**Background**

Firms that build indoor service robots for restaurants, hotels and offices need a ready mobile base under their own trays, displays or lamps. We want a round, self-driving mobile robot chassis with a flat deck. It works among people on hard floors, finds its own way and returns to a charging dock. Volume is 1,000 a year.

**Goals**

- Carry 60 kg. The load's centre may stand up to 300 mm above the deck and 100 mm off its middle in any direction.
- Travel at 0.8 m/s and turn on the spot.
- Climb, descend and stand on ramps of 5 degrees, and cross door sills of 8 mm.
- Run for 4 hours at a mean draw of 140 W.
- See obstacles in a level plane over at least 220 degrees round the front.
- Stop at the press of a hand. Stand on the ramp with all power lost, yet let staff push it with a flat battery.

**Constraints**

- Turning circle over everything: at most 520 mm.
- Deck height: at most 310 mm.
- Mass without payload: at most 32 kg.
- Upper bodies are fixed with at least eight M4 screws, spread over at least 250 mm. Their cables need an opening of at least 75 x 130 mm. They draw up to 2.5 A at battery voltage and may bring their own stop button.
- The existing dock has two sprung contacts, 145 and 165 mm above the floor, and infrared beams at 93 mm. The robot may arrive 30 mm off line, with any permitted load.
- The battery must be exchangeable without removing the upper body.
- Dry indoor use, with dust and occasional drips on the deck.

**Design reasoning**

**What the load does to a small round base**

I allow 30 kg for the chassis, so 90 kg moves. On 5 degrees its weight pulls back with 90 x 9.81 x sin 5° = 77 N. Rolling resistance at 2% adds 18 N, and a start at 0.4 m/s² another 36 N, so the drive must give about 131 N.

Tipping is harder. With the payload's centre 577 mm above the floor, the whole has its centre at about 420 mm. A load 100 mm off the middle shifts that centre by 60 x 100 / 90 = 67 mm, and the ramp adds 420 x tan 5° = 37 mm. That is 104 mm from the middle, before any braking or lean.

**Where the wheels go**

Driven wheels at the rear would leave the front free. But an axle 120 mm behind the middle makes a body of 225 mm radius sweep 345 mm, a circle of 690 mm. The axle therefore lies on the middle, with a track of 320 mm and two casters each at front and rear.

The casters swivel 137 mm from the axle, and at worst their wheels stand 121 mm from it. That leaves 17 mm beyond the 104, and braking at 0.5 m/s² uses 21 mm. Larger casters further out would break through the round skirt. Instead I hang a low 38 mm swivel caster at each end, 198 mm from the axle. It clears a level floor by 7 mm when the robot is empty, and catches the chassis when it leans.

**Keeping weight on the driven tyres**

Rigid casters with softly sprung drive wheels would be simple, but the payload would then stand on the casters. Each tyre would keep its empty 104 N, and at a friction of 0.5 the pair would grip with 104 N, less than the 131 N needed. So the casters are sprung too, on trailing arms at 14 N/mm, and the drive wheels are stiff upward.

Each motor bracket slides on two 12 mm guide rods. A coil of 1.2 N/mm on each rod follows the floor down. A rubber sleeve of 33 N/mm inside it takes payload and ends the 10 mm rise. Each side thus has 68 N/mm, and 60 kg sink the chassis by 590 / (2 x 68 + 4 x 14) = 3 mm. Each tyre then bears roughly 300 N, and the pair grips with 300 N at the same friction.

The tyre's middle lies 41 mm outboard of the rods. The two ball bushes on a rod have centres 36 mm apart, so 300 N load each bush with 300 x 41 / 36 / 2 = 171 N. At rated torque the floor pushes with 121 N, 94 mm below the bushes' middle. That adds 121 x 94 / 36 / 2 + 121 / 4 = 188 N at right angles, and its twist about the rods another 29 N in line: about 270 N together, against a rating of 410 N. A payload 100 mm to one side brings it to about 350 N. At full rise the tyre bears about 790 N and a bush 510 N. That exceeds the rating, so it stays open: before release the bracket needs larger bushes, or a greater distance between them, and then an endurance test.

**Drive and brakes**

A geared motor in line with the wheel has to fit between tyre and battery. The tyre's inner face is at 137.5 mm and the battery's side at 88 mm, which leaves under 50 mm. Hub motors put the motor inside the wheel. Two of 165 mm, rated at 10 N·m, push with 2 x 10 / 0.0825 = 242 N. At 0.8 m/s they turn at 93 rpm, against 250 rated.

Electric braking dies with the supply, so each hub has a spring-applied brake of 6 N·m. Together they hold 145 N against the ramp's 77 N. Two locking pull knobs at the rear lift the brakes by Bowden cable, without power.

The shaft lies in a half-round seat in the milled aluminium bracket, and a cap on its flat takes the torque and the wheel's upward push. Seat and bush bores are cut in one set-up so that they stand square.

**Two floors and a deck**

The base plate is 3 mm S355 steel, with windows for the wheels and a hatch for the battery. Folded risers of the same sheet bridge the casters, and driver and power board stand on them. Hexagon posts carry a 3 mm aluminium middle plate. The rods run between the two plates, and their spigots enter reamed seats that set them apart.

A folded steel box carries the deck and ducts the cables to its 87 x 151 mm opening. A Z-shaped support holds the front, and posts hold the sides and rear. The deck is 3 mm steel with nine M4 press nuts. Under its opening hangs a folded aluminium hood, which keeps drips off the computer's top and plugs. At 1,000 a year, laser cutting and folding suit all these sheets. Only the small shell bracket, six to a robot, earns a stamping die.

**A shell with a slot for the scanner**

A scanner on the deck would take the customer's space, so it looks out of a slot under the rim. Its back wall is a V, ending in rounded pillars. The line of sight touches them at 123 degrees each side, which leaves 246 degrees.

A one-piece shell can't be drawn upward past that slot. I split the housing into front and rear ABS mouldings of 3 mm, each drawn along the robot. A strip with a lip lines up their edges at each side. The rear shell's screws are reached from outside, so the deck stays on.

**Supply, stopping and cables**

The bought pack of 25.6 V and 27 Ah holds 691 Wh. With 85% used at 140 W it lasts 4.2 hours. It sits low between the wheels and drops through the base on its tray.

The stop button opens two loops. One makes the driver brake. The other cuts the motors' rail 0.8 s later, and the spring brakes then close. Both loops also pass through the deck's socket, for the upper body's button.

Phase and encoder leads leave the shaft in a slack loop and are clipped at the driver, so suspension travel flexes only their loop. Cables rise behind the slot's back wall, clear of the scan plane. Leads to both shells have service loops.

**Building and servicing**

Rods, long posts and side posts stand in a jig while the base plate is screwed on. Risers with their casters follow, then the drives, springs and electronics. The middle plate drops over the spigots. Each bracket is run up and down before the rod screws are tightened. Scanner, supports and computer come next, then front shell, deck with its hood, battery and rear shell.

For a battery change the robot goes on a stand, the rear shell comes off to reach the plug, and the tray is lowered. A hub motor lifts out through a window in the middle plate, once both shells, the deck, its upper rod seat and its brake release are off.

**Check against the brief**

- Payload of 60 kg on level floor: met in travel, with up to 350 N on a bush against 410 N, and the common centre 67 mm off the middle against the casters' 121 mm. At full rise it is missed, with 510 N on a bush, until the bushes are changed.
- Off-centre, high load on 5 degrees: no margin. I estimate tipping at 9.6 degrees lengthwise, 6.8 across and 5 over a corner. I count the corner case as missed, so high loads must stay near the middle on ramps. Wheels, casters and skirt must move outward into the 30 mm that the turning circle leaves all round, and the corner be worked out again with braking; this costs mass, of which 1.8 kg are left.
- 0.8 m/s and climbing: met with a centred load, 242 N against 131 N. With the payload 100 mm ahead or aft on the ramp I estimate 250 N on the two tyres. They then grip with 175 N at a friction of 0.7 but only 125 N at 0.5, so the computer must hold every start on a ramp, which the inertial unit feels, to 0.2 m/s². That takes 77 + 18 + 18 = 113 N, and is to be tested. Descending at a steady speed: met, as it takes 77 - 18 = 59 N of braking against the same 125 N. Turning on the spot: met, as the driven axle lies on the middle and all six casters swivel.
- Sill of 8 mm: to be tested. I estimate that 10 mm needs a friction of 0.52 from a creep. An edge above about 20 mm strikes an end caster square, and at full speed and load its bracket may bend. As that caster guards against tipping, a sensor low in the front must see such edges and stop the robot. That need is missed: the sensor's place and range are to be worked out.
- Run time: met with a new battery, 4.2 hours against 4. Once the pack holds less than 560 / 0.85 = 659 Wh, 95% of its new capacity, it is missed. A larger pack, or a deeper discharge that its maker allows, is to be worked out.
- Field of view: met, 246 degrees against 220.
- Hand stop, holding without power and pushing by hand: met, with 145 N of brake against 77 N, and about 18 N of rolling resistance to push against on the level. With the load off centre, standing on the ramp needs a friction of 77 / 250 = 0.31.
- Turning circle: met, 460 mm over the stop button against 520. Deck height: met, 277 mm against 310.
- Mass: met as drawn, about 30 kg, as I allow in the load sums; to be added up again with the wider stance.
- Upper body: met, with nine M4 nuts spread over a width of 298 mm, the opening, a 3 A outlet and the stop loops. Between deck and hood the cables have 28 mm of height, and behind the hood 30 mm of the opening's length to reach the socket.
- Docking: to be tested, with the load centred and 100 mm ahead, aft, to each side and over each corner. A load 100 mm aft leans the chassis by up to an estimated 1.7 degrees, until the end caster has used up its 7 mm of clearance. The strips, a little further out, are then about 8 mm low. A load as far ahead lifts them by about 5 mm. Strips 10 mm high, centred on the contacts, would reach 5 mm each way and miss by 3 mm with the load aft. They are therefore 15 mm high and reach 9 mm above their contact's middle and 6 mm below, which leaves 9 - 8 = 1 mm and 6 - 5 = 1 mm. Of their 76 mm of length 61 mm have the full height, enough for 30 mm off line. Between the strips 5 mm are left, and a contact's middle comes within 6 mm of the wrong strip. The dock's contacts must therefore be less than 12 mm high, which is to be measured. The infrared receivers rise and sink with the strips, so the test must show that they still see the beams.
- Battery exchange with the upper body on: met, as the rear shell's four screws and the tray's four are reached with the deck in place.
- Dust and drips: to be tested. The computer stands in the duct under the deck's opening, where drips would fall on it and its plugs. The hood covers both, from 3 mm ahead of the opening to 5 mm behind the plugs. It sheds drips at its sides toward the duct's floor, which is closed under the opening. But these sides are flush with the computer's, so a drip can also run down its case, 13 mm outside the plugs. Whether the case keeps it out is to be tested. The deck's only slits, round the rear posts' tabs, are filled with silicone, which is cut and renewed when the deck comes off. Four 3.5 mm holes near the rim and the 0.8 mm gap round the deck are still open, and need plugs and a seal. How warm the computer runs with the hood 5 mm above it is to be tested. The hub motors have only their bearings' lips as seals, so wet floors are ruled out.

The model below doesn't have the wider stance, the edge sensor and the changed bushes yet. It must not be released without them, because a toppling load can hurt someone.

design.py (build123d, millimetres) builds the pieces and their assembly, and ends with product, the parts list, where each made piece names the folder of its shop programs. Its other words: bodies: what moves as one, the first standing still; joins: how the copies of a body hold; joints: a tree, each at 0 in the pose drawn; holds_by: the pair that keeps a setting, or hand, or load; flexible: thin and springy; stops: copies that meet at the end of a range; rolls: how it runs on the floor; springs: their two ends; cables: drawn only; order: each copy with the way it comes from, and how far; show: about six seconds of the product at work; along: threaded on before the wire is fixed; bends: pressed aside as the other moves; carries: the load of its use; yearly: how many are made in a year; spec: the ratings, loads, sizes and flows of such a product; drives: what moves each axis; tools: tool points with their payload; tolerances: datums, sizes and fits that matter, by piece. Part 1 of 4:

FILE: design.py
"""Round mobile robot chassis: two sprung and braked hub motors, four sprung casters, a threshold caster at each end, a laser scanner in a slot and a flat deck.

The robot faces -y and its left side is +x. Angles round the rim count from the front.
"""
import functools
import math

from build123d import *


# ---- Shells
BODY_R, SKIRT_Z, TOP_Z = 225, 40, 277
WALL, EDGE_R, SEAM_GAP = 3, 1.2, 0.4
DRAFT, SHELF_DRAFT = 1, 0.6  # degrees
SLOT_FLOOR_Z, SLOT_ROOF_Z = 196.3, 235  # at the front edge; both close in toward the rear
VEE_TIP_Y, VEE_SLOPE = -141.7, 0.5  # the slot's back wall in plan: y = tip + slope * |x|
PILLAR_R = 30
SCOOP_Y, SCOOP_Z, SCOOP_HALF, SCOOP_R, SCOOP_BLEND = -234, 199, 73, 32, 4
PORT_D, PORT_Z, PORT_THICK = 8.5, 173.5, 4.8
PORT_FLANGE, PORT_FLANGE_T = 1.1, 1.6
PORTS = [(-25, -211.7), (0, -209.5), (25, -211.7)]  # x, and y of the seat behind the port, which slants at 45 degrees
LAMP_Z, LAMP_D, LAMP_SHANK_D, LAMP_SINK, LAMP_BOSS_Y = 147.5, 6, 4, 1.4, -216
OVAL_L, OVAL_H, OVAL_Z, OVAL_SINK, OVAL_ANGLES = 46.4, 22.4, 253.5, 1.8, (-74.5, -37.5, 37.5, 74.5)
WINDOW_BEVEL = 1.2  # round the four oval windows and the sonar's
OVAL_FLANGE, OVAL_FLANGE_T = 3, 1.6
SONAR_L, SONAR_H, SONAR_PITCH, SONAR_EYE_D, SONAR_FACE_Y = 46, 22, 23.5, 19.5, -222.6
SONAR_SCREW_X, SONAR_EAR_Y, SONAR_BACK_Y = 31, -211, -206
SCANNER_Y, NOTCH_W, SHUT_OFF = -174, 49, 3  # the last is the lean of faces where the mould shuts, in degrees
SIDE_COVER_W, SIDE_COVER_Z, SIDE_COVER_H, SIDE_COVER_R = 25, 163.5, 198, 6
SIDE_COVER_LIP, SIDE_SCREW_Y, SIDE_SCREW_PITCH = 6, 14, 150
SLOT_COVER_X, SLOT_COVER_H, SLOT_COVER_T = (145, 209.7), 34.2, 2.5
POCKET_W, POCKET_H, POCKET_INSET, POCKET_DEPTH, POCKET_FLOOR = 7.5, 9, 6, 4.3, 2
RIBS, RIB_ROOT, RIB_TIP = [(53, 2.6), (272.4, 5)], 1.8, 1.1  # each rib's height and depth
SMALL_BOSS, LARGE_BOSS = (6, 2.4), (7.2, 2.9)  # outside and pilot, for ST2.9 and ST3.5
PANEL_W, PANEL_H, PANEL_Z, PANEL_Y, PANEL_T = 92, 74, 141, 219.5, 2.5
PANEL_EAR_Y, PANEL_SCREW_X, PANEL_SCREW_PITCH = 206.5, 54, 50
STRIP_L, STRIP_W, STRIP_T, STRIP_Z, STUD_PITCH = 76, 15, 2, (166.5, 146.5), 56  # the dock's contacts stand at 165 and 145; a load aft sinks the strips by 8, and one ahead lifts them by 5
SWITCH_X, SWITCH_Z, SWITCH_HOLE, SWITCH_KEY = -27, 122, 20, (2.2, 0.9)
JACK_X, PANEL_HOLE_12 = 30, 12.2
STOP_Z, STOP_WELL_D, STOP_WELL_Y, PANEL_HOLE_16 = 229, 68, 203, 16.2  # the mushroom latches 1 outside the skin
EYE_D, EYE_Z, EYE_PITCH, EYE_TUBE_Y = 6, 93, 25, 216.5  # the tubes that the docking receivers look through
SCREW_WELL_D, SCREW_WELL_Z = 9.5, 203  # where the rear shell is screwed to the rear posts
RELEASE_Z, RELEASE_WELL_D, RELEASE_WELL_Y, RELEASE_PASS = 242, 44, 169, 22  # the wells of the brake release knobs, and the holes by which the shell passes these

# ---- Deck
THICK, THIN = 3, 2  # the two sheet gauges; a bend's inner radius is one thickness
DECK_R, DECK_Z = 221.2, TOP_Z - THICK
OPENING_W, OPENING_Y = 87, (-55, 96)
FRONT_SCREWS = [(33, -196.5), (33, -151)]  # each of these lists holds the left side's holes
DUCT_SCREWS = [(53, -25), (53, 65.5)]
SIDE_SCREWS = [(204, 15), (204, 31)]
PAYLOAD_HOLES = [(108, -66), (109, 61), (146.5, -88), (149, 84)]
PAYLOAD_MIDDLE, PAYLOAD_D = (0, -128), 4.2
NUT_SEAT, DRILL_POINT = 1.1, 118  # the depth of a press nut's seat under the deck, which ends in the drill's cone
RIM_HOLES, RIM_HOLE_D = [(150.5, -154.5), (155, 153.5)], 3.5  # plain: too near the edge to carry a load
ANTENNA_AT, ANTENNA_ANGLE, ANTENNA_PITCH = (-169.5, -73.5), 60, 18
SLIT_W = 3
EDGE_NOTCH_R, EDGE_NOTCH_DEEP, EDGE_NOTCH_ANGLES = 2.5, 1.5, (68.5, 83, 89.5)
REAR_POST_AT, REAR_POST_W, REAR_POST_DEEP = (109, 159.5), 26, 21.5  # the middle of its back
WEB_TAB, LEG_TAB, LEG_TAB_Y, TAB_PLAY = 12.5, 10.5, -13, 1
SINK_D = 7  # countersink for ISO 10642 M3
DRIP_W, DRIP_Y, DRIP_DEEP, DRIP_LIP, DRIP_SCREW = 88, (-74, -58, 66), 30, 10, (30, -68)  # the hood over the computer; it ends where the deck socket's plug can still be drawn

# ---- Frame
CLEAR = {3: 3.4, 4: 4.5, 5: 5.5, 6: 6.6}  # ISO 273 clearance holes
CLINCH = {3: (4.2, 6.3, 1.5), 4: (5.4, 7.9, 2), 5: (6.4, 8.7, 2), 6: (8.7, 11, 4)}  # shank, body and height of self-clinching nuts
FLOATING = (7.4, 9.1, 3.3)  # the same for a floating nut M3, whose thread shifts 0.4 each way
STANDOFF_D, STANDOFF_H = 7.1, 14  # self-clinching, M4
LEAD_IN = 0.5
BASE_R, BASE_Z = 219, 43
BASE_TOP = BASE_Z + THICK
MID_R, MID_Z, MID_FRONT_Y = 216, 182, -196
MID_TOP = MID_Z + THICK
POST_FLATS, SHORT_POST, LONG_POST, NOSE_POST, END_THREAD, END_DRILL = 13, (135, 97), (202, -36), (58, 187), 14, 18
RISER_WEB_Y, RISER_WEB_W, RISER_WEB_Z, RISER_LEG_Y, RISER_FOOT_X = 73, 260, 68, (88, 132), 173
RISER_NOSE, RISER_LIP_Y, RISER_LIP_W, RISER_LIP_Z = [(130, 171), (68, 200)], 205, 112, 86
RISER_SCREWS = [(165, 97), (165, 123)]
BAY_Y, BAY_PITCH, BAY_SHIFT, PLUG_HOLE = 127, (142, 60), 10, 12  # driver and power board, their standoffs, and the holes over these
SIDE_POST_X, SIDE_POST_Y, SIDE_POST_TOP_X, SIDE_POST_FOOT_X = 212, (3, 43), 197, 191
SIDE_POST_SCREWS = [(199, 11), (199, 35)]
DUCT_X, DUCT_Y, DUCT_LIP_X, DUCT_BACK_Y, DUCT_BACK_W = 91, (-60, 98), 45, 114, 124
DUCT_FEET, ACCESS_D, DECK_SOCKET = [(76, -42), (76, 86)], 11, (45, 240)
SUPPORT_W, SUPPORT_Y, SUPPORT_FOOT_Y, SUPPORT_RIB, SUPPORT_FOOT = 84, (-204, -112), -92, 18, (28, -100)
REAR_FOOT_L, REAR_FOOT_HOLE = 20, 12
BRACKET_W, BRACKET_L, BRACKET_H, BRACKET_HOLE_Y, BRACKET_HOLE_Z = 16, 23, 28, 16, 21  # shell brackets
LOW_BRACKET, FRONT_BRACKET = (183, 106), (106, -76)  # x, and y of the boss's face
GROMMET_HOLE, GROMMET_BORE, GROMMET_D, GROMMET_LIP = 20, 17, 24, 2
GROMMETS = [(0, -76), (-52, -76), (88, 128), (-88, 128), (42, 148)]  # none lies under the deck's opening

# ---- Wheels and suspension
WHEEL_D, WHEEL_W, RIM_D, TRACK = 165, 45, 130, 320
AXLE_Z, WHEEL_X = WHEEL_D / 2, TRACK / 2
WHEEL_WINDOW, WINDOW_R, SHAFT_WINDOW = (WHEEL_W + 7, WHEEL_D + 3), 12, (92, 48)  # the last: its inner end and its width
SHAFT_D, SHAFT_L, SHAFT_FLAT, SHAFT_PLAY = 16, 40.3, 13.4, 0.04
STATOR_D, STATOR_W, STATOR_SLOTS, AIR_GAP, HUB_BEARING = 112, 26, 27, 0.6, (17, 35, 10)
TRAVEL, ROD_D, ROD_X, ROD_Y, ROD_PLAY = 10, 12, 119, 43, 0.02
SPIGOT_D, SPIGOT_L, SPIGOT_HOLES = 9, 8.5, (9.2, 10)  # the rods' ends, and their holes in base plate and middle plate
SEAT_W, SEAT_H = 16, 6
ROD_RING = (9.1, 15, 1.2)  # a hardened support ring DIN 988 spreads each upper shoulder over 98 mm2 of the middle plate
SHOULDER_Z = MID_Z - ROD_RING[2]
E_CLIP, E_CLIP_Z = (10, 20, 1.2), SHOULDER_Z - 3.6  # DIN 6799: groove, outside and thickness
BUFFER_D, BUFFER_BORE, BUFFER_T = 24, 11.6, 3  # rubber, stretched onto the rod
BUSH_D, BUSH_L, BUSH_SPACER, BUSH_LIP, BUSH_LIP_BORE = 21, 30, (13, 20, 6), 1.8, 14  # ball bushes LM12UU, two to a rod
CARRIER_W, CARRIER_H, SADDLE_L = 30, 68, 50
CARRIER_Z = BASE_TOP + BUFFER_T + TRAVEL
CAP_L, CAP_T, CAP_R, CAP_PITCH, CAP_GAP, CAP_THREAD, CAP_DRILL = 44, 10, 3, (16, 28), 0.4, 17, 20
FLAT_Z = AXLE_Z + SHAFT_FLAT - SHAFT_D / 2
PERCH_Z = CARRIER_Z + CARRIER_H
PERCH_D, PERCH_T, PERCH_H, PERCH_SPIGOT_D, PERCH_BORE = 29, 1.6, 3.2, 24, 12.4  # the springs' seats
SPRING_D, SPRING_WIRE, SPRING_COILS, SPRING_FREE = 28, 1.8, 5, 75  # 1.2 N/mm, 33 N as fitted
SPRING_FITTED = E_CLIP_Z - PERCH_Z - 2 * PERCH_T
AID_D = 21  # a rubber spring of 70 Shore A inside each coil, 33 N/mm, which bears from the first kilogram of payload
AID_L = E_CLIP_Z - PERCH_Z - 2 * PERCH_H
CASTER_AT, CASTER_D, CASTER_W, CASTER_H, CASTER_TRAIL, CASTER_ROOM, BAY_EDGE_Y = (90, 137), 75, 25, 100, 16, 59, 84
CASTER_PLATE, CASTER_HOLES, CASTER_T = (77, 67), (61.5, 51.5), 2.5
CASTER_RACE, CASTER_RACE_H, CASTER_HUB, CASTER_AXLE, CASTER_TREAD_R = 50, 9, 32, 8, 10
ARM_PIVOT, ARM_PIN, ARM_SWING = (-28, 44), 6, 8  # a caster's arm: its pivot from the swivel axis and the floor; 8 degrees lift the wheel 6.2
ARM_SPRING_AT, ARM_SPRING_D, ARM_SPRING_WIRE = (26, 0), 14, 2.1  # two springs of 17 N/mm, 20 N as fitted: 25 N and 14 N/mm at the wheel
RISER_TOP = CASTER_H + THICK
NOSE_Y, NOSE_Z, NOSE_D, NOSE_W, NOSE_TREAD_R = -190, 26, 38, 22, 3.5  # the front threshold wheel, which hangs 7 above a level floor
NOSE_TRAIL, NOSE_H, NOSE_HUB, NOSE_AXLE, NOSE_T = 8, 51, 24, 6, 2  # it is a low swivel caster, and a second one at the rear keeps the robot from tipping
NOSE_RACE, NOSE_RACE_H, NOSE_STEM, NOSE_HEXAGON = 32, 5.5, (10, 15), (17, 3)
SWIVEL_Y, HANGER_Z = NOSE_TRAIL - NOSE_Y, NOSE_Z - NOSE_D / 2 + NOSE_H
HANGER_X, HANGER_FOOT_X, HANGER_FLOOR_Y, HANGER_FOOT_Y = 23, 45, (-22, 10), (-48, 3)  # the threshold brackets; y is outward from the swivel axis
HANGER_SCREWS, STEM_HOLE = [(37, -5), (37, -40)], 10.5
RELEASE_THREAD, RELEASE_PIN, RELEASE_BODY, RELEASE_TRAVEL = (10, 6), 6, (14, 24), 12  # pull knobs that lift the brakes by cable
RELEASE_HOLE, RELEASE_KNOB, RELEASE_REACH = 10.2, (20, 10), 21  # the last is from the post's inside to the knob

# ---- Electrics
BATTERY, TRAY_PLAY, TRAY_LIP_H, TRAY_END_W, TRAY_SIDE_W, PAD_T = (176, 130, 130), 1, 22, 36, 100, 2
LEAD_POCKET, LEAD_POCKET_X = (36, 30, 24), -12  # in the pack's upper rear edge
TRAY_Z, BATTERY_Z = BASE_Z - THIN, BASE_Z + PAD_T
BATTERY_TOP = BATTERY_Z + BATTERY[2]
HATCH_PLAY, HATCH_RELIEF, HATCH_R = 1.5, 6.5, 3  # round the battery: at the corners, which guide it, and where lips and straps pass
PAD, PAD_R = (BATTERY[0] - 6, BATTERY[1] - 6), 5
TRAY_SCREW, STRAP_Y, STRAP_W, STRAP_T = (100, 55), 33, 25, 1.5
BAY_Z = CASTER_H + STANDOFF_H
DRIVER, DRIVER_STEP, DRIVER_LOW, FLANGE_T = (151, 97, 52), 36, 30, 2
CLIP_BORE, CLIP_W, CLIP_T, CLIP_REACH = 11, 10, 1.5, 17
POWER_BOARD, POWER_T, DOCK_T = (200, 96), 2, 1.6
POWER_PLUGS = {"battery": (-24, -36.5), "driver": (-58, -36.5), "switch": (-20, 41), "strips": (2, 40), "socket": (18, 38), "outlet": (45, 21),
               "stop button": (57, 42), "docking": (86, 41), "enable": (86, -40), "computer": (-69, 19), "serial": (34, -41), "sonar": (48, -41), "lamp": (62, -41),
               "left brake": (-76, -41), "right brake": (-89, -41)}  # from the board's middle
DOCK_BOARD, DOCK_Y, DOCK_Z, DOCK_SCREW, DOCK_PLUG_Z, DOCK_EYE_DROP = (76, 37), 209.5, 81, (32, 76), 88, 3
CAMERA, CAMERA_AT, CAMERA_SCREW, CAMERA_EAR_Y, CAMERA_PLUG_X = (70, 12, 8), (-210.7, 170.2), (41, 165), -207, 28  # it looks 45 degrees up through the ports
COMPUTER, COMPUTER_Y, COMPUTER_PITCH = (88, 100, 40), 8, (72, 112)
COMPUTER_Z = MID_TOP + STANDOFF_H
COMPUTER_PLUGS, COMPUTER_PLUG_PITCH, COMPUTER_PLUG_OUT = 5, 13, 3
IMU, IMU_AT, IMU_PITCH = (24, 24, 12), (64, -80), 32
RESISTOR, RESISTOR_AT, RESISTOR_PITCH = (16, 50, 16), (106, -146), (22, 40)
SCANNER_D, SCANNER_Z, SCANNER_BASE_H, SCANNER_HOLE = 52, 153, 30, 14
HOOD_D, HOOD_H, HOOD_CAP = (38, 47), 41, 5
CRADLE_X, CRADLE_L, CRADLE_EAR_X, CRADLE_SCREWS = 30, 40, 50, [(42, -184), (42, -164)]
ANTENNA_LEG, ANTENNA_LEG_Y, ANTENNA_DROP, ANTENNA_HOLE, ANTENNA_L = 27, -12, 19, 6.5, 48
TIE_BORE, TIE_T, TIE_REACH, TIE_SCREW = 3, 1.2, 9.5, (-16.5, 237)  # the clip of the antenna's lead, on the front support

LOW = (Align.CENTER, Align.CENTER, Align.MIN)
HIGH = (Align.CENTER, Align.CENTER, Align.MAX)
UP, DOWN, FRONT, REAR, LEFT, RIGHT = (0, 0, 1), (0, 0, -1), (0, -1, 0), (0, 1, 0), (1, 0, 0), (-1, 0, 0)
SIDES, HANDS = (1, -1), ("left", "right")


def tan(degrees):
    return math.tan(math.radians(degrees))


def both(points):
    """The left side's points and their mirror images on the right."""
    return [(side * x, y) for side in SIDES for x, y in points]


def four(points):
    """Points mirrored left and right, front and rear."""
    return [(x, end * y) for end in (-1, 1) for x, y in both(points)]


def grid(centre, pitch):
    return [(centre[0] + i * pitch[0] / 2, centre[1] + j * pitch[1] / 2) for i in SIDES for j in SIDES]


def facing(origin, way, x_dir=None):
    """A plane at origin that looks along way."""
    return Plane(origin, x_dir=x_dir or (UP if abs(way[0]) > 0.99 else LEFT), z_dir=way)


def radial(angle, radius, z):
    """A plane that looks out of the body at that angle from the front."""
    s, c = math.sin(math.radians(angle)), math.cos(math.radians(angle))
    return Plane((radius * s, -radius * c, z), x_dir=(c, s, 0), z_dir=(s, -c, 0))


def vee_y(x):
    return VEE_TIP_Y + VEE_SLOPE * abs(x)


def wall_y(x, inset=WALL):
    """How far from the axle the round wall lies at x."""
    return math.sqrt((BODY_R - inset) ** 2 - x * x)


def outline(points, plane=Plane.XY):
    """A polygon on a plane, which faces the way that the plane does."""
    area = sum(a[0] * b[1] - a[1] * b[0] for a, b in zip(points, [*points[1:], points[0]]))
    return plane * Face(Wire.make_polygon(points if area > 0 else points[::-1]))


def folded(path, t, plane):
    """The section of a sheet that is folded at right angles: it lies to the left of path, with bends of radius t inside."""
    path = [Vector(p) for p in path]
    left = [Vector(-(b - a).Y, (b - a).X).normalized() for a, b in zip(path, path[1:])]
    other = [path[0] + left[0] * t, *(p + (a + b) * t for p, a, b in zip(path[1:], left, left[1:])), path[-1] + left[-1] * t]
    face = outline([(p.X, p.Y) for p in path + other[::-1]])
    for p, q, a, b in zip(path[1:], other[1:], left, left[1:]):
        for corner, radius in zip((p, q), (2 * t, t) if a.cross(b).Z > 0 else (t, 2 * t)):
            face = face.fillet_2d(radius, [face.vertices().sort_by_distance(corner)[0]])
    return plane * face


def turned(points):
    """A solid of revolution about z from its (radius, z) outline."""
    with BuildPart() as part:
        revolve(outline(points, Plane.XZ), Axis.Z)
    return part.part


def holes(d, points, plane=Plane.XY, depth=600):
    """Round holes through the piece that is being built, square to plane."""
    with Locations(*[plane.location * Pos(u, v) for u, v in points]):
        Cylinder(d / 2, depth, mode=Mode.SUBTRACT)


def boss(size, face, way, length):
    """A drafted screw boss that stands on a wall, with its face at face, looking along way."""
    with Locations(facing(face, way)):
        Cone(size[0] / 2 + length * tan(DRAFT * 0.6), size[0] / 2, length, align=HIGH)


def pilot(size, face, way, depth):
    with Locations(facing(face, way)):
        Cone(size[1] / 2 - depth * tan(DRAFT * 0.55), size[1] / 2, depth, align=HIGH, mode=Mode.SUBTRACT)


# ======== Shells and covers

POCKETS = [(x, vee_y(x) + POCKET_DEPTH) for x in (SLOT_COVER_X[0] + POCKET_INSET, SLOT_COVER_X[1] - POCKET_INSET)]  # x, y of the floor
SLOT_MID_Z = (SLOT_FLOOR_Z + SLOT_ROOF_Z) / 2
LOW_BRACKET_Z = BASE_Z - THIN
# Shell brackets: the foot of the bracket's back, and the way that it looks
BRACKETS = [((side * x, y, z), way) for (x, y), z, way in (
    ((LOW_BRACKET[0], -LOW_BRACKET[1]), LOW_BRACKET_Z, REAR), (FRONT_BRACKET, MID_TOP, REAR), (LOW_BRACKET, LOW_BRACKET_Z, FRONT)) for side in SIDES]
BRACKET_BOSSES = [(x, y, z + BRACKET_HOLE_Z) for (x, y, z), _ in BRACKETS]
BRACKET_FEET = [(x, y + way[1] * BRACKET_HOLE_Y) for (x, y, _), way in BRACKETS]
SCREW_WELLS, RELEASES = both([(REAR_POST_AT[0], SCREW_WELL_Z)]), both([(REAR_POST_AT[0], RELEASE_Z)])
PANEL_SCREWS = grid((0, PANEL_Z), (2 * PANEL_SCREW_X, PANEL_SCREW_PITCH))
EYES = [(k * EYE_PITCH, EYE_Z) for k in (-1, 0, 1)]


def half_drum(end, inset, past):
    """The front (end -1) or rear half of the round body, inset from the skin and running past its open edges."""
    with BuildPart() as drum:
        with Locations((0, 0, SKIRT_Z - past)):
            Cylinder(BODY_R - inset, TOP_Z - SKIRT_Z + 2 * past, align=LOW, rotation=(0, 0, -90 * end))
        if not inset:
            fillet(drum.edges().filter_by(GeomType.CIRCLE), EDGE_R)
        split(bisect_by=facing((0, end * (SEAM_GAP / 2 - past), 0), (0, end, 0)))
    return drum.part


def slot_room(inset):
    """The scanner's slot, grown by inset: a V in plan, with a pillar and a stepped seat for a cover at each end."""
    (x0, x1), (y0, y1) = SLOT_COVER_X, [y + POCKET_FLOOR for _, y in POCKETS]
    angle, lean, flat = math.degrees(math.atan(VEE_SLOPE)), tan(2 * DRAFT), 2 * POCKET_INSET
    with BuildSketch() as plan:
        with BuildLine():
            Polyline((0, VEE_TIP_Y), (x0, vee_y(x0)), (x0 + lean * (y0 - vee_y(x0)), y0), (x0 + flat, y0), (x1 - flat, y1), (x1 - lean * (y1 - vee_y(x1)), y1), (x1, vee_y(x1)))
            pillar = JernArc((x1, vee_y(x1)), (1, VEE_SLOPE), PILLAR_R, 84 - angle)
            Polyline(pillar @ 1, (BODY_R + 20, (pillar @ 1).Y), (BODY_R + 20, -BODY_R - 20), (0, -BODY_R - 20))
            mirror(about=Plane.YZ)
        make_face()
        if inset:
            offset(amount=inset)
    fall = 1.1 * BODY_R * tan(SHELF_DRAFT)
    side = [(-BODY_R + k * 1.1 * BODY_R, z + way * (inset - k * fall)) for z, way, ks in ((SLOT_FLOOR_Z, -1, (-0.2, 1)), (SLOT_ROOF_Z, 1, (1, -0.2))) for k in ks]
    with BuildPart() as room:
        extrude(plan.sketch, amount=TOP_Z, dir=UP)
        extrude(outline(side, Plane.YZ), amount=2 * BODY_R, both=True, mode=Mode.INTERSECT)
    return room.part


def scoop(inset):
    """The hollow under the scanner that the depth camera's ports look out of."""
    with BuildPart() as egg:
        with BuildSketch(Plane.XY.offset(SCOOP_Z)):
            with Locations((0, SCOOP_Y)):
                Ellipse(SCOOP_HALF + inset, SCOOP_R + inset)
                Rectangle(3 * SCOOP_HALF, 2 * SCOOP_R, align=(Align.CENTER, Align.MIN), mode=Mode.SUBTRACT)
        revolve(axis=Axis((0, SCOOP_Y, SCOOP_Z), LEFT))
    return egg.part


@functools.cache
def front_form(inset, past=0):
    """All that lies more than inset behind the front shell's skin."""
    with BuildPart() as form:
        add(half_drum(-1, inset, past))
        add(slot_room(inset), mode=Mode.SUBTRACT)
        add(scoop(inset), mode=Mode.SUBTRACT)
        if not inset:
            fillet(form.faces().filter_by(GeomType.REVOLUTION).edges(), SCOOP_BLEND)
    return form.part


@functools.cache
def rear_form(inset, past=0):
    """All that lies more than inset behind the rear shell's skin, with the wells of the stop button, the brake releases and two screws."""
    deep = BODY_R
    with BuildPart() as form:
        add(half_drum(1, inset, past))
        for d, y, (x, z) in ((STOP_WELL_D, STOP_WELL_Y, (0, STOP_Z)), *[(RELEASE_WELL_D, RELEASE_WELL_Y, at) for at in RELEASES]):
            with BuildPart(facing((x, y - inset, z), REAR), mode=Mode.SUBTRACT) as well:
                Cone(d / 2 + inset, d / 2 + inset + deep * tan(3 * DRAFT), deep, align=LOW)
                fillet(well.edges().filter_by(GeomType.CIRCLE).sort_by(Axis.Y)[0], WALL + inset)
        with Locations(*[facing((x, REAR_POST_AT[1] + WALL - inset, z), REAR) for x, z in SCREW_WELLS]):
            Cone(SCREW_WELL_D / 2 + inset, SCREW_WELL_D / 2 + inset + deep * tan(DRAFT), deep, align=LOW, mode=Mode.SUBTRACT)
    return form.part


def ribs(end):
    """Level ribs inside a shell; the upper one lies under the deck's edge."""
    with BuildPart() as bands:
        for z, depth in RIBS:
            r0, r1 = BODY_R - WALL + 0.5, BODY_R - WALL - depth
            section = [(r0, z - RIB_ROOT / 2), (r0, z + RIB_ROOT / 2), (r1, z + RIB_TIP / 2), (r1, z - RIB_TIP / 2)]
            revolve(outline(section, Plane.XZ), Axis.Z, 180 * end)
        split(bisect_by=facing((0, end * SEAM_GAP / 2, 0), (0, end, 0)))
    return bands.part


def scanner_notch():
    """The notch by which the front shell passes the scanner: through the slot's floor and back wall."""
    run, r = VEE_TIP_Y + 30 - SCANNER_Y, NOTCH_W / 2
    with BuildPart() as notch:
        with BuildSketch(Plane.XY.offset(SLOT_FLOOR_Z - 2 * WALL)):
            with BuildLine():
                nose = CenterArc((0, SCANNER_Y), r, 180 + SHUT_OFF, 180 - 2 * SHUT_OFF)
                Polyline(nose @ 1, *both([(r + run * tan(SHUT_OFF), SCANNER_Y + run)]), nose @ 0)
            make_face()
        extrude(amount=SLOT_ROOF_Z - SLOT_FLOOR_Z + 2 * WALL - 2, dir=UP)
    return notch.part


def oval_window(angle, length=OVAL_L):
    """A sensor window in the rim."""
    with BuildPart() as window:
        with BuildSketch(radial(angle, BODY_R, OVAL_Z)):
            SlotOverall(length, OVAL_H)
        extrude(amount=2 * WALL, both=True)
    return window.part


def port_seat(x, y):
    """The slanted plane behind a camera port, looking into the robot."""
    return facing((x, y, PORT_Z), (0, 1, -1))


def side_notch(side):
    """The notch in the rear shell's edge that a side cover fills."""
    half, lean = SIDE_COVER_H / 2, SIDE_COVER_W * tan(DRAFT)
    with BuildPart() as notch:
        with BuildSketch(Plane.YZ.offset(side * BODY_R)) as shape:
            add(outline([(-SIDE_COVER_W, SIDE_COVER_Z - half - 2 * lean), (SIDE_COVER_W, SIDE_COVER_Z - half), (SIDE_COVER_W, SIDE_COVER_Z + half), (-SIDE_COVER_W, SIDE_COVER_Z + half + 2 * lean)]))
            fillet(shape.vertices().group_by(Axis.X)[-1], SIDE_COVER_R)
        extrude(amount=4 * WALL, both=True)
    return notch.part


@functools.cache
def make_front_shell():
    """Skirt, slot and rim in one ABS moulding, drawn toward the front."""
    with BuildPart() as shell:
        add(front_form(0))
        add(front_form(WALL, 1), mode=Mode.SUBTRACT)
        add(ribs(-1))
        add(scanner_notch(), mode=Mode.SUBTRACT)
        for angle in OVAL_ANGLES:
            add(oval_window(angle), mode=Mode.SUBTRACT)
        with BuildSketch(facing((0, WALL * 2 - BODY_R, OVAL_Z), FRONT)):
            SlotOverall(SONAR_L + 0.4, SONAR_H + 0.4)
        extrude(amount=3 * WALL, mode=Mode.SUBTRACT)
        skin = shell.faces().filter_by(GeomType.CYLINDER).filter_by(lambda face: abs(face.radius - BODY_R) < 0.01)
        chamfer([edge for face in skin for wire in face.inner_wires() for edge in wire.edges() if edge.center().Z > SLOT_ROOF_Z + WALL], WINDOW_BEVEL)
        for x, y in PORTS:  # a slanted seat behind each port
            with BuildPart():
                with Locations(facing((x, y, PORT_Z), REAR)):
                    Cylinder(PORT_D / 2 + 1.6, 3 * PORT_D)
                split(bisect_by=port_seat(x, y), keep=Keep.BOTTOM)
                add(front_form(WALL - 1, 1), mode=Mode.INTERSECT)
            holes(PORT_D, [(0, 0)], facing((x, y, PORT_Z), REAR), 4 * PORT_D)
        boss((LAMP_SHANK_D + 3.6,), (0, LAMP_BOSS_Y, LAMP_Z), REAR, BODY_R + LAMP_BOSS_Y - 2)
        holes(LAMP_SHANK_D, [(0, 0)], facing((0, -BODY_R, LAMP_Z), REAR), 30)
        holes(LAMP_D, [(0, 0)], facing((0, -BODY_R, LAMP_Z), REAR), 2 * LAMP_SINK)
        bosses = [(SMALL_BOSS, (x, SONAR_EAR_Y, z), wall_y(x) + SONAR_EAR_Y) for x, z in both([(SONAR_SCREW_X, OVAL_Z)])]
        bosses += [(SMALL_BOSS, (x, CAMERA_EAR_Y, z), wall_y(x) + CAMERA_EAR_Y) for x, z in both([CAMERA_SCREW])]
        bosses += [(SMALL_BOSS, (x, y + POCKET_FLOOR + 9, SLOT_MID_Z), 9 - WALL) for x, y in both(POCKETS)]
        bosses += [(LARGE_BOSS, p, wall_y(p[0]) + p[1]) for p in BRACKET_BOSSES[:2]]
        bosses += [(LARGE_BOSS, p, p[1] - vee_y(p[0]) - WALL) for p in BRACKET_BOSSES[2:4]]
        for size, face, length in bosses:
            with BuildPart():
                boss(size, face, REAR, length + 2 * WALL)
                add(front_form(WALL - 1, 1), mode=Mode.INTERSECT)
            if face[2] == SLOT_MID_Z:  # the slot covers' screws come from the front
                holes(size[1], [(0, 0)], facing(face, REAR), 20)
            else:
                pilot(size, face, REAR, length + 0.2)
        x0, x1 = POCKETS[0][0] + 2 * POCKET_INSET, POCKETS[1][0] - 2 * POCKET_INSET
        with BuildSketch(facing((0, vee_y(x0), SLOT_MID_Z), REAR)):  # service windows behind the slot covers
            with Locations(*both([((x0 + x1) / 2, 0)])):
                RectangleRounded(x1 - x0, SLOT_COVER_H - 12, WALL)
        extrude(amount=30, mode=Mode.SUBTRACT)
    return shell.part


@functools.cache
def make_rear_shell():
    """An ABS moulding, drawn toward the rear. Its four screws are reached from outside, so the deck stays on when it comes off."""
    with BuildPart() as shell:
        add(rear_form(0))
        add(rear_form(WALL, 1), mode=Mode.SUBTRACT)
        add(ribs(1))
        for side in SIDES:
            add(side_notch(side), mode=Mode.SUBTRACT)
        holes(PANEL_HOLE_16, [(0, 0)], facing((0, STOP_WELL_Y, STOP_Z), REAR), 4 * WALL)
        for x, z in SCREW_WELLS:
            holes(CLEAR[4] + 0.5, [(0, 0)], facing((x, REAR_POST_AT[1], z), REAR), 4 * WALL)
        for x, z in RELEASES:
            holes(RELEASE_PASS, [(0, 0)], facing((x, RELEASE_WELL_Y, z), REAR), 4 * WALL)
        with BuildSketch(facing((0, PANEL_EAR_Y, PANEL_Z), REAR)):
            RectangleRounded(PANEL_W, PANEL_H, 6)
        extrude(amount=BODY_R - PANEL_EAR_Y + 1, mode=Mode.SUBTRACT)
        bosses = [(SMALL_BOSS, (x, PANEL_EAR_Y, z)) for x, z in PANEL_SCREWS] + [(LARGE_BOSS, p) for p in BRACKET_BOSSES[4:]]
        bosses += [(SMALL_BOSS, (x, DOCK_Y + DOCK_T, z)) for x, z in both([DOCK_SCREW])]
        for size, face in bosses:
            length = wall_y(face[0]) - face[1]
            with BuildPart():
                boss(size, face, FRONT, length + 2 * WALL)
                add(rear_form(WALL - 1, 1), mode=Mode.INTERSECT)
            pilot(size, face, FRONT, length + 0.2)
        for x, z in EYES:
            with BuildPart():
                boss((EYE_D + 3.2,), (x, EYE_TUBE_Y, z), FRONT, BODY_R - EYE_TUBE_Y)
                add(rear_form(WALL - 1, 1), mode=Mode.INTERSECT)
            pilot((0, EYE_D), (x, EYE_TUBE_Y, z), FRONT, BODY_R - EYE_TUBE_Y + 1)
    return shell.part


def ring(outer, inner, height):
    """A piece of the round wall between two insets from the skin, about the robot's axis."""
    with BuildPart() as band:
        Cylinder(BODY_R - outer, height, rotation=(0, 0, 180))
        Cylinder(BODY_R - inner, height, rotation=(0, 0, 180), mode=Mode.SUBTRACT)
    return band.part


SIDE_COVER_SCREWS = [(SIDE_SCREW_Y, side * SIDE_SCREW_PITCH / 2) for side in SIDES]


def side_cover_block(grow, outer, inner):
    """The side cover's outline, grown by grow, between two insets from the skin."""
    gap = SEAM_GAP * 0.75
    with BuildPart() as block:
        with BuildSketch(Plane.YZ.offset(BODY_R - 20)) as shape:
            with Locations((SIDE_COVER_W / 2, 0)):
                Rectangle(SIDE_COVER_W + 2 * (grow - gap), SIDE_COVER_H + 2 * (grow - gap))
            fillet(shape.vertices().group_by(Axis.X)[-1], SIDE_COVER_R + grow - gap)
        extrude(amount=30)
        add(ring(outer, inner, 2 * SIDE_COVER_H), mode=Mode.INTERSECT)
    return block.part


def make_side_cover():
    """The strip behind the seam. Its lip backs both shells and keeps their edges in line. It lies about the robot's axis."""
    with BuildPart() as cover:
        add(side_cover_block(0, 0, WALL + 1))
        add(side_cover_block(SIDE_COVER_LIP, WALL + 0.2, WALL + 2.2))
        add(side_cover_block(-2.4, 2.4, 3 * WALL), mode=Mode.SUBTRACT)
        for y, z in SIDE_COVER_SCREWS:
            boss(SMALL_BOSS, (SIDE_POST_X, y, z), RIGHT, wall_y(y, 1.5) - SIDE_POST_X)
            pilot(SMALL_BOSS, (SIDE_POST_X, y, z), RIGHT, wall_y(y, 2.4) - SIDE_POST_X)
    return cover.part


def slot_cover_pocket(x, y):
    with BuildPart() as pocket:
        with BuildSketch(facing((x, y, 0), FRONT)):
            RectangleRounded(POCKET_W - 0.2, POCKET_H - 0.2, 0.6)
        extrude(amount=2 * POCKET_DEPTH, taper=-DRAFT)
    return pocket.part


def make_slot_cover():
    """The plate at the end of the slot's back wall; turned over, it fits the other side. It lies about the robot's axis."""
    x0, x1, back = SLOT_COVER_X[0] + 0.5, SLOT_COVER_X[1] - 0.5, SLOT_COVER_T * math.hypot(1, VEE_SLOPE)
    with BuildPart() as cover:
        extrude(outline([(x0, vee_y(x0)), (x1, vee_y(x1)), (x1, vee_y(x1) + back), (x0, vee_y(x0) + back)]), amount=SLOT_COVER_H / 2, both=True)
        for x, y in POCKETS:
            with BuildPart():
                with BuildSketch(facing((x, y + POCKET_FLOOR, 0), FRONT)):
                    RectangleRounded(POCKET_W + 2.6, POCKET_H + 2.6, 1.6)
                extrude(amount=3 * POCKET_DEPTH, taper=-DRAFT)
                split(bisect_by=facing((0, VEE_TIP_Y + back / 2, 0), (-VEE_SLOPE, 1, 0), UP))
            add(slot_cover_pocket(x, y), mode=Mode.SUBTRACT)
            holes(CLEAR[3], [(0, 0)], facing((x, y, 0), FRONT), 10)
    return cover.part


def make_oval_cover():
    """A blank for a spare sensor window, bonded in from behind. Its origin lies on the skin and z points out."""
    with BuildPart() as cover:
        for grow, outer, inner in ((-0.15, OVAL_SINK, WALL + 1), (OVAL_FLANGE, WALL + 0.05, WALL + OVAL_FLANGE_T)):
            with BuildPart():
                with BuildSketch():
                    SlotOverall(OVAL_L + 2 * grow, OVAL_H + 2 * grow)
                extrude(amount=-4 * WALL)
                add(Location((0, 0, -BODY_R)) * Rot(0, -90, 0) * Rot(90, 0, 0) * ring(outer, inner, 2 * OVAL_H), mode=Mode.INTERSECT)
    return cover.part


def make_port_insert():
    """A window of infrared-passing polycarbonate, bonded in from behind. z points out through the port."""
    with BuildPart() as insert:
        for d, z0, z1 in ((PORT_D - 0.1, -PORT_FLANGE_T, PORT_THICK - PORT_FLANGE_T), (PORT_D + 2 * PORT_FLANGE, -PORT_FLANGE_T, 0)):
            with BuildPart():
                Cylinder(d / 2, 3 * PORT_D)
                split(bisect_by=facing((0, 0, z0), (0, 1, 1)))
                split(bisect_by=facing((0, 0, z1), (0, 1, 1)), keep=Keep.BOTTOM)
    return insert.part


STUDS = [(side * STUD_PITCH / 2, z) for z in STRIP_Z for side in SIDES]
PANEL_DEEP = PANEL_Y - PANEL_EAR_Y + PANEL_T


def panel_form(inset):
    """The contact carrier's dish, inset from its outside. Its face lies on z = 0, and y is up."""
    with BuildPart() as dish:
        with BuildSketch(Plane.XY.offset(-inset)):
            RectangleRounded(PANEL_W - 0.8 - 2 * inset, PANEL_H - 0.8 - 2 * inset, 5.6 - inset)
        extrude(amount=-PANEL_DEEP, taper=-DRAFT)
    return dish.part


def make_contact_carrier():
    """The insulating panel at the rear, for the charging strips, the switch and the charge socket. Its x is the robot's -x."""
    with BuildPart() as panel:
        add(panel_form(0))
        with BuildSketch(Plane.XY.offset(-PANEL_DEEP)):
            RectangleRounded(2 * PANEL_SCREW_X + 12, PANEL_SCREW_PITCH + 12, 5)
        extrude(amount=PANEL_T)
        add(panel_form(PANEL_T), mode=Mode.SUBTRACT)
        holes(CLEAR[3], [(x, z - PANEL_Z) for x, z in PANEL_SCREWS])
        holes(CLEAR[4], [(x, z - PANEL_Z) for x, z in STUDS])
        holes(SWITCH_HOLE, [(-SWITCH_X, SWITCH_Z - PANEL_Z)])
        with Locations((-SWITCH_X, SWITCH_Z - PANEL_Z + SWITCH_HOLE / 2)):
            Box(SWITCH_KEY[0], 2 * SWITCH_KEY[1], 4 * PANEL_T, mode=Mode.SUBTRACT)
        holes(PANEL_HOLE_12, [(-JACK_X, SWITCH_Z - PANEL_Z)])
    return panel.part


def make_charging_strip():
    with BuildPart() as strip:
        with BuildSketch():
            SlotOverall(STRIP_L, STRIP_W)
        extrude(amount=STRIP_T)
        holes(4, both([(STUD_PITCH / 2, 0)]))  # for self-clinching studs M4
    return strip.part


ANTENNA_PLACE = Location((*ANTENNA_AT, DECK_Z), (0, 0, ANTENNA_ANGLE))
ANTENNA_SCREWS = [tuple((ANTENNA_PLACE * Pos(side * ANTENNA_PITCH / 2, 0)).position)[:2] for side in SIDES]
DECK_SCREWS = both(FRONT_SCREWS + DUCT_SCREWS + SIDE_SCREWS)
HUNG_SCREWS = ANTENNA_SCREWS + both([DRIP_SCREW])  # for what hangs under the deck
PAYLOAD_NUTS = [*both(PAYLOAD_HOLES), PAYLOAD_MIDDLE]
NUT_SEAT_TIP = NUT_SEAT + CLINCH[4][0] / 2 / tan(DRILL_POINT / 2)


def make_deck():
    with BuildPart() as deck:
        with BuildSketch():
            Circle(DECK_R)
            with Locations((0, sum(OPENING_Y) / 2)):
                RectangleRounded(OPENING_W, OPENING_Y[1] - OPENING_Y[0], 1, mode=Mode.SUBTRACT)
            with Locations(*[radial(side * angle, DECK_R + EDGE_NOTCH_R - EDGE_NOTCH_DEEP, 0).origin for side in SIDES for angle in EDGE_NOTCH_ANGLES]):
                Circle(EDGE_NOTCH_R, mode=Mode.SUBTRACT)
            for x, y in both([REAR_POST_AT]):  # slits for the tabs of the rear posts
                with Locations((x, y - THIN / 2)):
                    Rectangle(WEB_TAB + TAB_PLAY, SLIT_W, mode=Mode.SUBTRACT)
                with Locations(*[(x + side * (REAR_POST_W - THIN) / 2, y + LEG_TAB_Y) for side in SIDES]):
                    Rectangle(SLIT_W, LEG_TAB + TAB_PLAY, mode=Mode.SUBTRACT)
        extrude(amount=THICK)
        holes(PAYLOAD_D, PAYLOAD_NUTS)
        with Locations(*PAYLOAD_NUTS):  # M4 press nuts for the upper body go in from below
            add(turned([(0, 0), (CLINCH[4][0] / 2, 0), (CLINCH[4][0] / 2, NUT_SEAT), (0, NUT_SEAT_TIP)]), mode=Mode.SUBTRACT)
        holes(RIM_HOLE_D, both(RIM_HOLES))
        with Locations(*[(x, y, THICK) for x, y in DECK_SCREWS + HUNG_SCREWS]):
            CounterSinkHole(CLEAR[3] / 2, SINK_D / 2, counter_sink_angle=90)
    return deck.part


# ======== Frame

CASTERS = four([CASTER_AT])
RODS = four([(ROD_X, ROD_Y)])
SHORT_POSTS, LONG_POSTS = four([NOSE_POST, SHORT_POST]), both([LONG_POST])
RISER_LEG_X = CASTER_AT[0] + CASTER_ROOM
TRAY_SCREWS, FOOT_SCREWS = four([TRAY_SCREW]), four(RISER_SCREWS)
BASE_NUTS = {5: TRAY_SCREWS + FOOT_SCREWS, 4: BRACKET_FEET[:2] + BRACKET_FEET[4:]}


def make_base_plate():
    """An H between the casters' bays, with a window for each drive wheel and a hatch that the battery drops through."""
    with BuildPart() as plate:
        with BuildSketch() as shape:
            Circle(BASE_R)
            with Locations(*CASTERS):
                Circle(CASTER_ROOM, mode=Mode.SUBTRACT)
            with Locations((0, BASE_R), (0, -BASE_R)):
                Rectangle(2 * CASTER_AT[0], 2 * (BASE_R - BAY_EDGE_Y), mode=Mode.SUBTRACT)
                Rectangle(2 * RISER_LEG_X, 2 * (BASE_R - CASTER_AT[1]), mode=Mode.SUBTRACT)
            with Locations(*four([(RISER_FOOT_X + 1 + 30, LOW_BRACKET[1] - 2 * THIN - 1 + 30)])):  # room for the shell brackets
                RectangleRounded(60, 60, THICK, mode=Mode.SUBTRACT)
            fillet(shape.vertices().filter_by(lambda v: abs(math.hypot(v.X, v.Y) - BASE_R) < 0.01 and abs(v.Y) > 1), THIN)
            with Locations(*both([(WHEEL_X, 0)])):
                RectangleRounded(*WHEEL_WINDOW, WINDOW_R, mode=Mode.SUBTRACT)
            RectangleRounded(BATTERY[0] + 2 * HATCH_PLAY, BATTERY[1] + 2 * HATCH_PLAY, HATCH_R, mode=Mode.SUBTRACT)
            RectangleRounded(TRAY_SIDE_W + 2 * HATCH_RELIEF, BATTERY[1] + 2 * HATCH_RELIEF, HATCH_R, mode=Mode.SUBTRACT)
            RectangleRounded(BATTERY[0] + 2 * HATCH_RELIEF, 2 * STRAP_Y + STRAP_W + HATCH_RELIEF, HATCH_R, mode=Mode.SUBTRACT)
        extrude(amount=THICK)
        holes(SPIGOT_HOLES[0], RODS)
        holes(CLEAR[6], LONG_POSTS)
        holes(CLEAR[4], both(SIDE_POST_SCREWS))
        for d, points in BASE_NUTS.items():
            holes(CLINCH[d][0], points)
    return plate.part


CASTER_BOLTS = [p for at in both([CASTER_AT]) for p in grid(at, CASTER_HOLES)]
BAY_STANDOFFS = grid((0, BAY_Y + BAY_SHIFT), BAY_PITCH)
STANDS = [(x, end * y) for end in (-1, 1) for x, y in BAY_STANDOFFS]
HANGER_NUTS = both([(x, SWIVEL_Y + y) for x, y in HANGER_SCREWS])


def make_riser():
    """A bridge over two casters, drawn as the rear one; its origin is on the base plate. The front one is the same, turned round.

    A lip stiffens its nose between two posts, which take the threshold caster's load up into the middle plate.
    """
    x, top, flat = RISER_LEG_X, CASTER_H - BASE_TOP, RISER_LEG_X - THICK
    y0 = RISER_WEB_Y + 2 * THICK
    with BuildPart() as riser:
        half = [(RISER_FOOT_X, 0), (x, 0), (x, top)]
        extrude(folded([(-u, v) for u, v in half] + half[::-1], THICK, Plane.XZ.offset(-RISER_LEG_Y[1])), amount=RISER_LEG_Y[1] - RISER_LEG_Y[0], dir=FRONT)
        edge = [(RISER_WEB_W / 2, y0 + 1), (flat - 1, RISER_LEG_Y[0] + 4), (flat - 1, RISER_LEG_Y[1] + 4), *RISER_NOSE]  # cut back beside the tyre
        extrude(outline(edge + [(-u, v) for u, v in edge[::-1]], Plane.XY.offset(top)), amount=THICK, dir=UP)
        extrude(folded([(RISER_WEB_Y + THICK, RISER_WEB_Z - BASE_TOP), (RISER_WEB_Y + THICK, top), (y0 + 2, top)], THICK, Plane.YZ), amount=RISER_WEB_W / 2, both=True)
        extrude(folded([(RISER_NOSE[-1][1] - 1, top), (RISER_LIP_Y, top), (RISER_LIP_Y, RISER_LIP_Z - BASE_TOP)], THICK, Plane.YZ), amount=RISER_LIP_W / 2, both=True)
        holes(CLINCH[6][0], CASTER_BOLTS)
        holes(STANDOFF_D, BAY_STANDOFFS)
        holes(CLEAR[6], both([SHORT_POST, NOSE_POST]))
        holes(CLEAR[5], both(RISER_SCREWS))
        holes(CLINCH[5][0], HANGER_NUTS)
    return riser.part


def make_threshold_bracket():
    """A hat section that hangs a threshold caster under a riser's nose, raked inward to take a knock. Its origin is under its floor, on the swivel axis."""
    top, (y0, y1), (inner, outer) = CASTER_H - HANGER_Z, HANGER_FLOOR_Y, HANGER_FOOT_Y
    bend = 3 * THICK
    with BuildPart() as bracket:
        half = [(HANGER_FOOT_X, top - THICK), (HANGER_X + THICK, top - THICK), (HANGER_X + THICK, 0)]
        extrude(folded([(-u, v) for u, v in half] + half[::-1], THICK, Plane.XZ), amount=inner, both=True)
        side = [(y0, 0), (y1, 0), (y1, bend), (outer, RISER_LIP_Z - HANGER_Z - THICK), (outer, top), (inner, top), (inner, top - bend), (y0, bend)]
        extrude(outline(side, Plane.YZ), amount=HANGER_FOOT_X, both=True, mode=Mode.INTERSECT)
        holes(STEM_HOLE, [(0, 0)])
        holes(CLEAR[5], both(HANGER_SCREWS))
    return bracket.part


TAPPED_END = [(0, END_DRILL + 1.5), (2.5, END_DRILL), (2.5, END_THREAD), (3, END_THREAD), (3, 0)]


def hexagon_post(length):
    """Hexagon bar, which a spanner holds, with M6 in both ends."""
    end = [*TAPPED_END, (POST_FLATS / 2 - LEAD_IN, 0), (POST_FLATS, POST_FLATS / 2 + LEAD_IN)]
    with BuildPart() as post:
        with BuildSketch():
            RegularPolygon(POST_FLATS / 2, 6, major_radius=False)
        extrude(amount=length)
        add(turned(end + [(u, length - z) for u, z in end[::-1]]), mode=Mode.INTERSECT)
    return post.part


def make_short_post():
    return hexagon_post(MID_Z - RISER_TOP)


def make_long_post():
    return hexagon_post(MID_Z - BASE_TOP)


REAR_FEET = both([(REAR_POST_AT[0], REAR_POST_AT[1] + REAR_FOOT_HOLE)])
MID_NUTS = {5: both([*DUCT_FEET, SUPPORT_FOOT]) + REAR_FEET, 4: both(CRADLE_SCREWS) + BRACKET_FEET[2:4]}
IMU_SCREWS = [(IMU_AT[0] + side * IMU_PITCH / 2, IMU_AT[1]) for side in SIDES]
RESISTOR_TAPS = [(RESISTOR_AT[0] + side * RESISTOR_PITCH[0] / 2, RESISTOR_AT[1] - side * RESISTOR_PITCH[1] / 2) for side in SIDES]

def make_middle_plate():
    """Each hub motor is unclamped through a T-shaped window, and lifts out by it. A hole lies over each screw of driver and power board."""
    with BuildPart() as plate:
        with BuildSketch() as shape:
            Circle(MID_R)
            with Locations((0, MID_FRONT_Y)):
                Rectangle(2 * MID_R, 50, align=(Align.CENTER, Align.MAX), mode=Mode.SUBTRACT)
                Rectangle(2 * (CRADLE_X + 2 * THIN), 2 * (SCANNER_Y - MID_FRONT_Y + SCANNER_D / 2 + 6), mode=Mode.SUBTRACT)
            with Locations(*both([(MID_R, sum(SIDE_POST_Y) / 2)])):  # the side posts pass here
                Rectangle(2 * (MID_R - SIDE_POST_TOP_X + 2), SIDE_POST_Y[1] - SIDE_POST_Y[0] + 4, mode=Mode.SUBTRACT)
            with Locations(*both([((SHAFT_WINDOW[0] + WHEEL_X) / 2, 0)])):
                Rectangle(WHEEL_X - SHAFT_WINDOW[0], SHAFT_WINDOW[1], mode=Mode.SUBTRACT)
            fillet(shape.vertices().filter_by(lambda v: abs(v.Y) > 0.5), THIN)
            with Locations(*both([(WHEEL_X, 0)])):
                RectangleRounded(*WHEEL_WINDOW, WINDOW_R, mode=Mode.SUBTRACT)
        extrude(amount=THICK)
        holes(CLEAR[6], SHORT_POSTS + LONG_POSTS)
        holes(SPIGOT_HOLES[1], RODS)
        holes(PLUG_HOLE, STANDS)
        holes(GROMMET_HOLE, GROMMETS)
        holes(3, IMU_SCREWS + RESISTOR_TAPS)
        for d, points in MID_NUTS.items():
            holes(CLINCH[d][0], points)
    return plate.part


COMPUTER_SCREWS = grid((0, COMPUTER_Y), COMPUTER_PITCH)
STOREY = DECK_Z - MID_TOP


def make_deck_support():
    """The box that carries the payload down to the middle plate, and ducts the cables to the deck's opening. Its floor is closed against drips."""
    with BuildPart() as duct:
        half = [(DUCT_LIP_X, STOREY), (DUCT_X, STOREY), (DUCT_X, 0)]
        extrude(folded([(-u, v) for u, v in half] + half[::-1], THIN, Plane.XZ.offset(-DUCT_Y[1])), amount=DUCT_Y[1] - DUCT_Y[0], dir=FRONT)
        extrude(folded([(DUCT_Y[1], 0), (DUCT_BACK_Y, 0), (DUCT_BACK_Y, STOREY - 1)], THIN, Plane.YZ), amount=DUCT_BACK_W / 2, both=True)
        holes(CLEAR[5], both(DUCT_FEET), depth=10)
        holes(STANDOFF_D, COMPUTER_SCREWS, depth=10)
        holes(ACCESS_D, both(DUCT_FEET), Plane.XY.offset(STOREY), 10)
        holes(FLOATING[0], both(DUCT_SCREWS), Plane.XY.offset(STOREY), 10)
        holes(PANEL_HOLE_16, [(0, 0)], facing((DECK_SOCKET[0], DUCT_BACK_Y, DECK_SOCKET[1] - MID_TOP), REAR), 10)
    return duct.part


def make_front_support():
    """Carries the deck's overhang from behind the scanner, and screens the gap in the slot's back wall."""
    y0, y1 = SUPPORT_Y
    with BuildPart() as support:
        extrude(folded([(y0, STOREY - THIN), (y1 - THIN, STOREY - THIN), (y1 - THIN, 0), (SUPPORT_FOOT_Y, 0)], THIN, Plane.YZ), amount=SUPPORT_W / 2, both=True)
        half = [(SUPPORT_W / 2 + THIN + 1, STOREY - SUPPORT_RIB), (SUPPORT_W / 2 + THIN + 1, STOREY - THIN)]
        extrude(folded([(-u, v) for u, v in half] + half[::-1], THIN, Plane.XZ.offset(-y0)), amount=y1 - y0 - 4 * THIN, dir=REAR)
        holes(FLOATING[0], both(FRONT_SCREWS))
        holes(CLEAR[5], both([SUPPORT_FOOT]))
        holes(CLINCH[4][1] + 2, [PAYLOAD_MIDDLE])
        holes(CLINCH[4][0], [(TIE_SCREW[0], TIE_SCREW[1] - MID_TOP)], Plane.XZ)
    return support.part


def make_rear_post():
    """A channel with three tabs that enter the deck; it also carries a brake release. Its origin is the middle of its back, on the middle plate."""
    half, tab = REAR_POST_W / 2, THICK - 0.2
    web = half - 2 * THIN - 0.5
    with BuildPart() as post:
        extrude(folded([(half, -REAR_POST_DEEP), (half, 0), (-half, 0), (-half, -REAR_POST_DEEP)], THIN, Plane.XY.offset(3 * THIN)), amount=STOREY - 3 * THIN, dir=UP)
        extrude(folded([(-THIN, 4 * THIN), (-THIN, 0), (REAR_FOOT_L, 0)], THIN, Plane.YZ), amount=web, both=True)
        with Locations((0, -THIN / 2, STOREY)):
            Box(WEB_TAB, THIN, tab, align=LOW)
        with Locations(*[(side * (half - THIN / 2), LEG_TAB_Y, STOREY) for side in SIDES]):
            Box(THIN, LEG_TAB, tab, align=LOW)
        holes(CLEAR[5], [(0, REAR_FOOT_HOLE)])
        holes(CLINCH[4][0], [(0, SCREW_WELL_Z - MID_TOP)], Plane.XZ)
        holes(RELEASE_HOLE, [(0, RELEASE_Z - MID_TOP)], Plane.XZ)
    return post.part


SIDE_POST_MID = sum(SIDE_POST_Y) / 2


def make_side_post():
    """From the base plate to the deck's edge; it also carries a side cover. Turned round, it fits the other side."""
    high = DECK_Z - BASE_TOP
    with BuildPart() as post:
        extrude(folded([(SIDE_POST_FOOT_X - SIDE_POST_X, 0), (0, 0), (0, high), (SIDE_POST_TOP_X - SIDE_POST_X, high)], THIN, Plane.XZ), amount=(SIDE_POST_Y[1] - SIDE_POST_Y[0]) / 2, both=True)
        holes(CLINCH[4][0], [(x - SIDE_POST_X, y - SIDE_POST_MID) for x, y in SIDE_POST_SCREWS], depth=10)
        holes(CLINCH[3][0], [(x - SIDE_POST_X, y - SIDE_POST_MID) for x, y in SIDE_SCREWS], Plane.XY.offset(high), 10)
        holes(CLEAR[3], both([(y - SIDE_POST_MID, z + SIDE_COVER_Z - BASE_TOP) for y, z in SIDE_COVER_SCREWS]), Plane.YZ, 10)
    return post.part


def make_shell_bracket():
    """Its back stands on a shell's boss and its foot, which points to +y, on a plate."""
    with BuildPart() as bracket:
        extrude(folded([(0, BRACKET_H), (0, 0), (BRACKET_L, 0)], THIN, Plane.YZ), amount=BRACKET_W / 2, both=True)
        holes(CLEAR[4] + 0.5, [(0, BRACKET_HOLE_Y)])
        holes(CLEAR[4], [(0, BRACKET_HOLE_Z)], Plane.XZ)
    return bracket.part


def make_scanner_bracket():
    """A cradle that hangs in the middle plate's notch. Its origin is the middle of the scanner's foot."""
    top = MID_TOP - SCANNER_Z
    with BuildPart() as cradle:
        half = [(CRADLE_EAR_X, top), (CRADLE_X + THIN, top), (CRADLE_X + THIN, -THIN)]
        extrude(folded([(-u, v) for u, v in half] + half[::-1], THIN, Plane.XZ), amount=CRADLE_L / 2, both=True)
        holes(CLEAR[3], SCANNER_SCREWS)
        holes(CLEAR[4], both([(x, y - SCANNER_Y) for x, y in CRADLE_SCREWS]))
    return cradle.part


def make_antenna_bracket():
    """Hangs under the deck, inside the plastic rim. Its origin lies between its screws."""
    with BuildPart() as bracket:
        extrude(folded([(6, 0), (ANTENNA_LEG_Y, 0), (ANTENNA_LEG_Y, -ANTENNA_LEG)], THIN, Plane.YZ), amount=ANTENNA_PITCH / 2 + 6, both=True)
        holes(CLINCH[3][0], both([(ANTENNA_PITCH / 2, 0)]))
        holes(ANTENNA_HOLE, [(0, -ANTENNA_DROP)], Plane.XZ)
    return bracket.part


def make_drip_hood():
    """Hangs under the deck's opening, over the computer and its plugs, and sheds drips at its sides. Its origin is on the deck's underside."""
    y0, y1, y2 = DRIP_Y
    with BuildPart() as hood:
        extrude(folded([(y0, -THIN), (y1, -THIN), (y1, -DRIP_DEEP), (y2, -DRIP_DEEP), (y2, DRIP_LIP - DRIP_DEEP)], THIN, Plane.YZ), amount=DRIP_W / 2, both=True)
        holes(CLINCH[3][0], both([DRIP_SCREW]))
    return hood.part
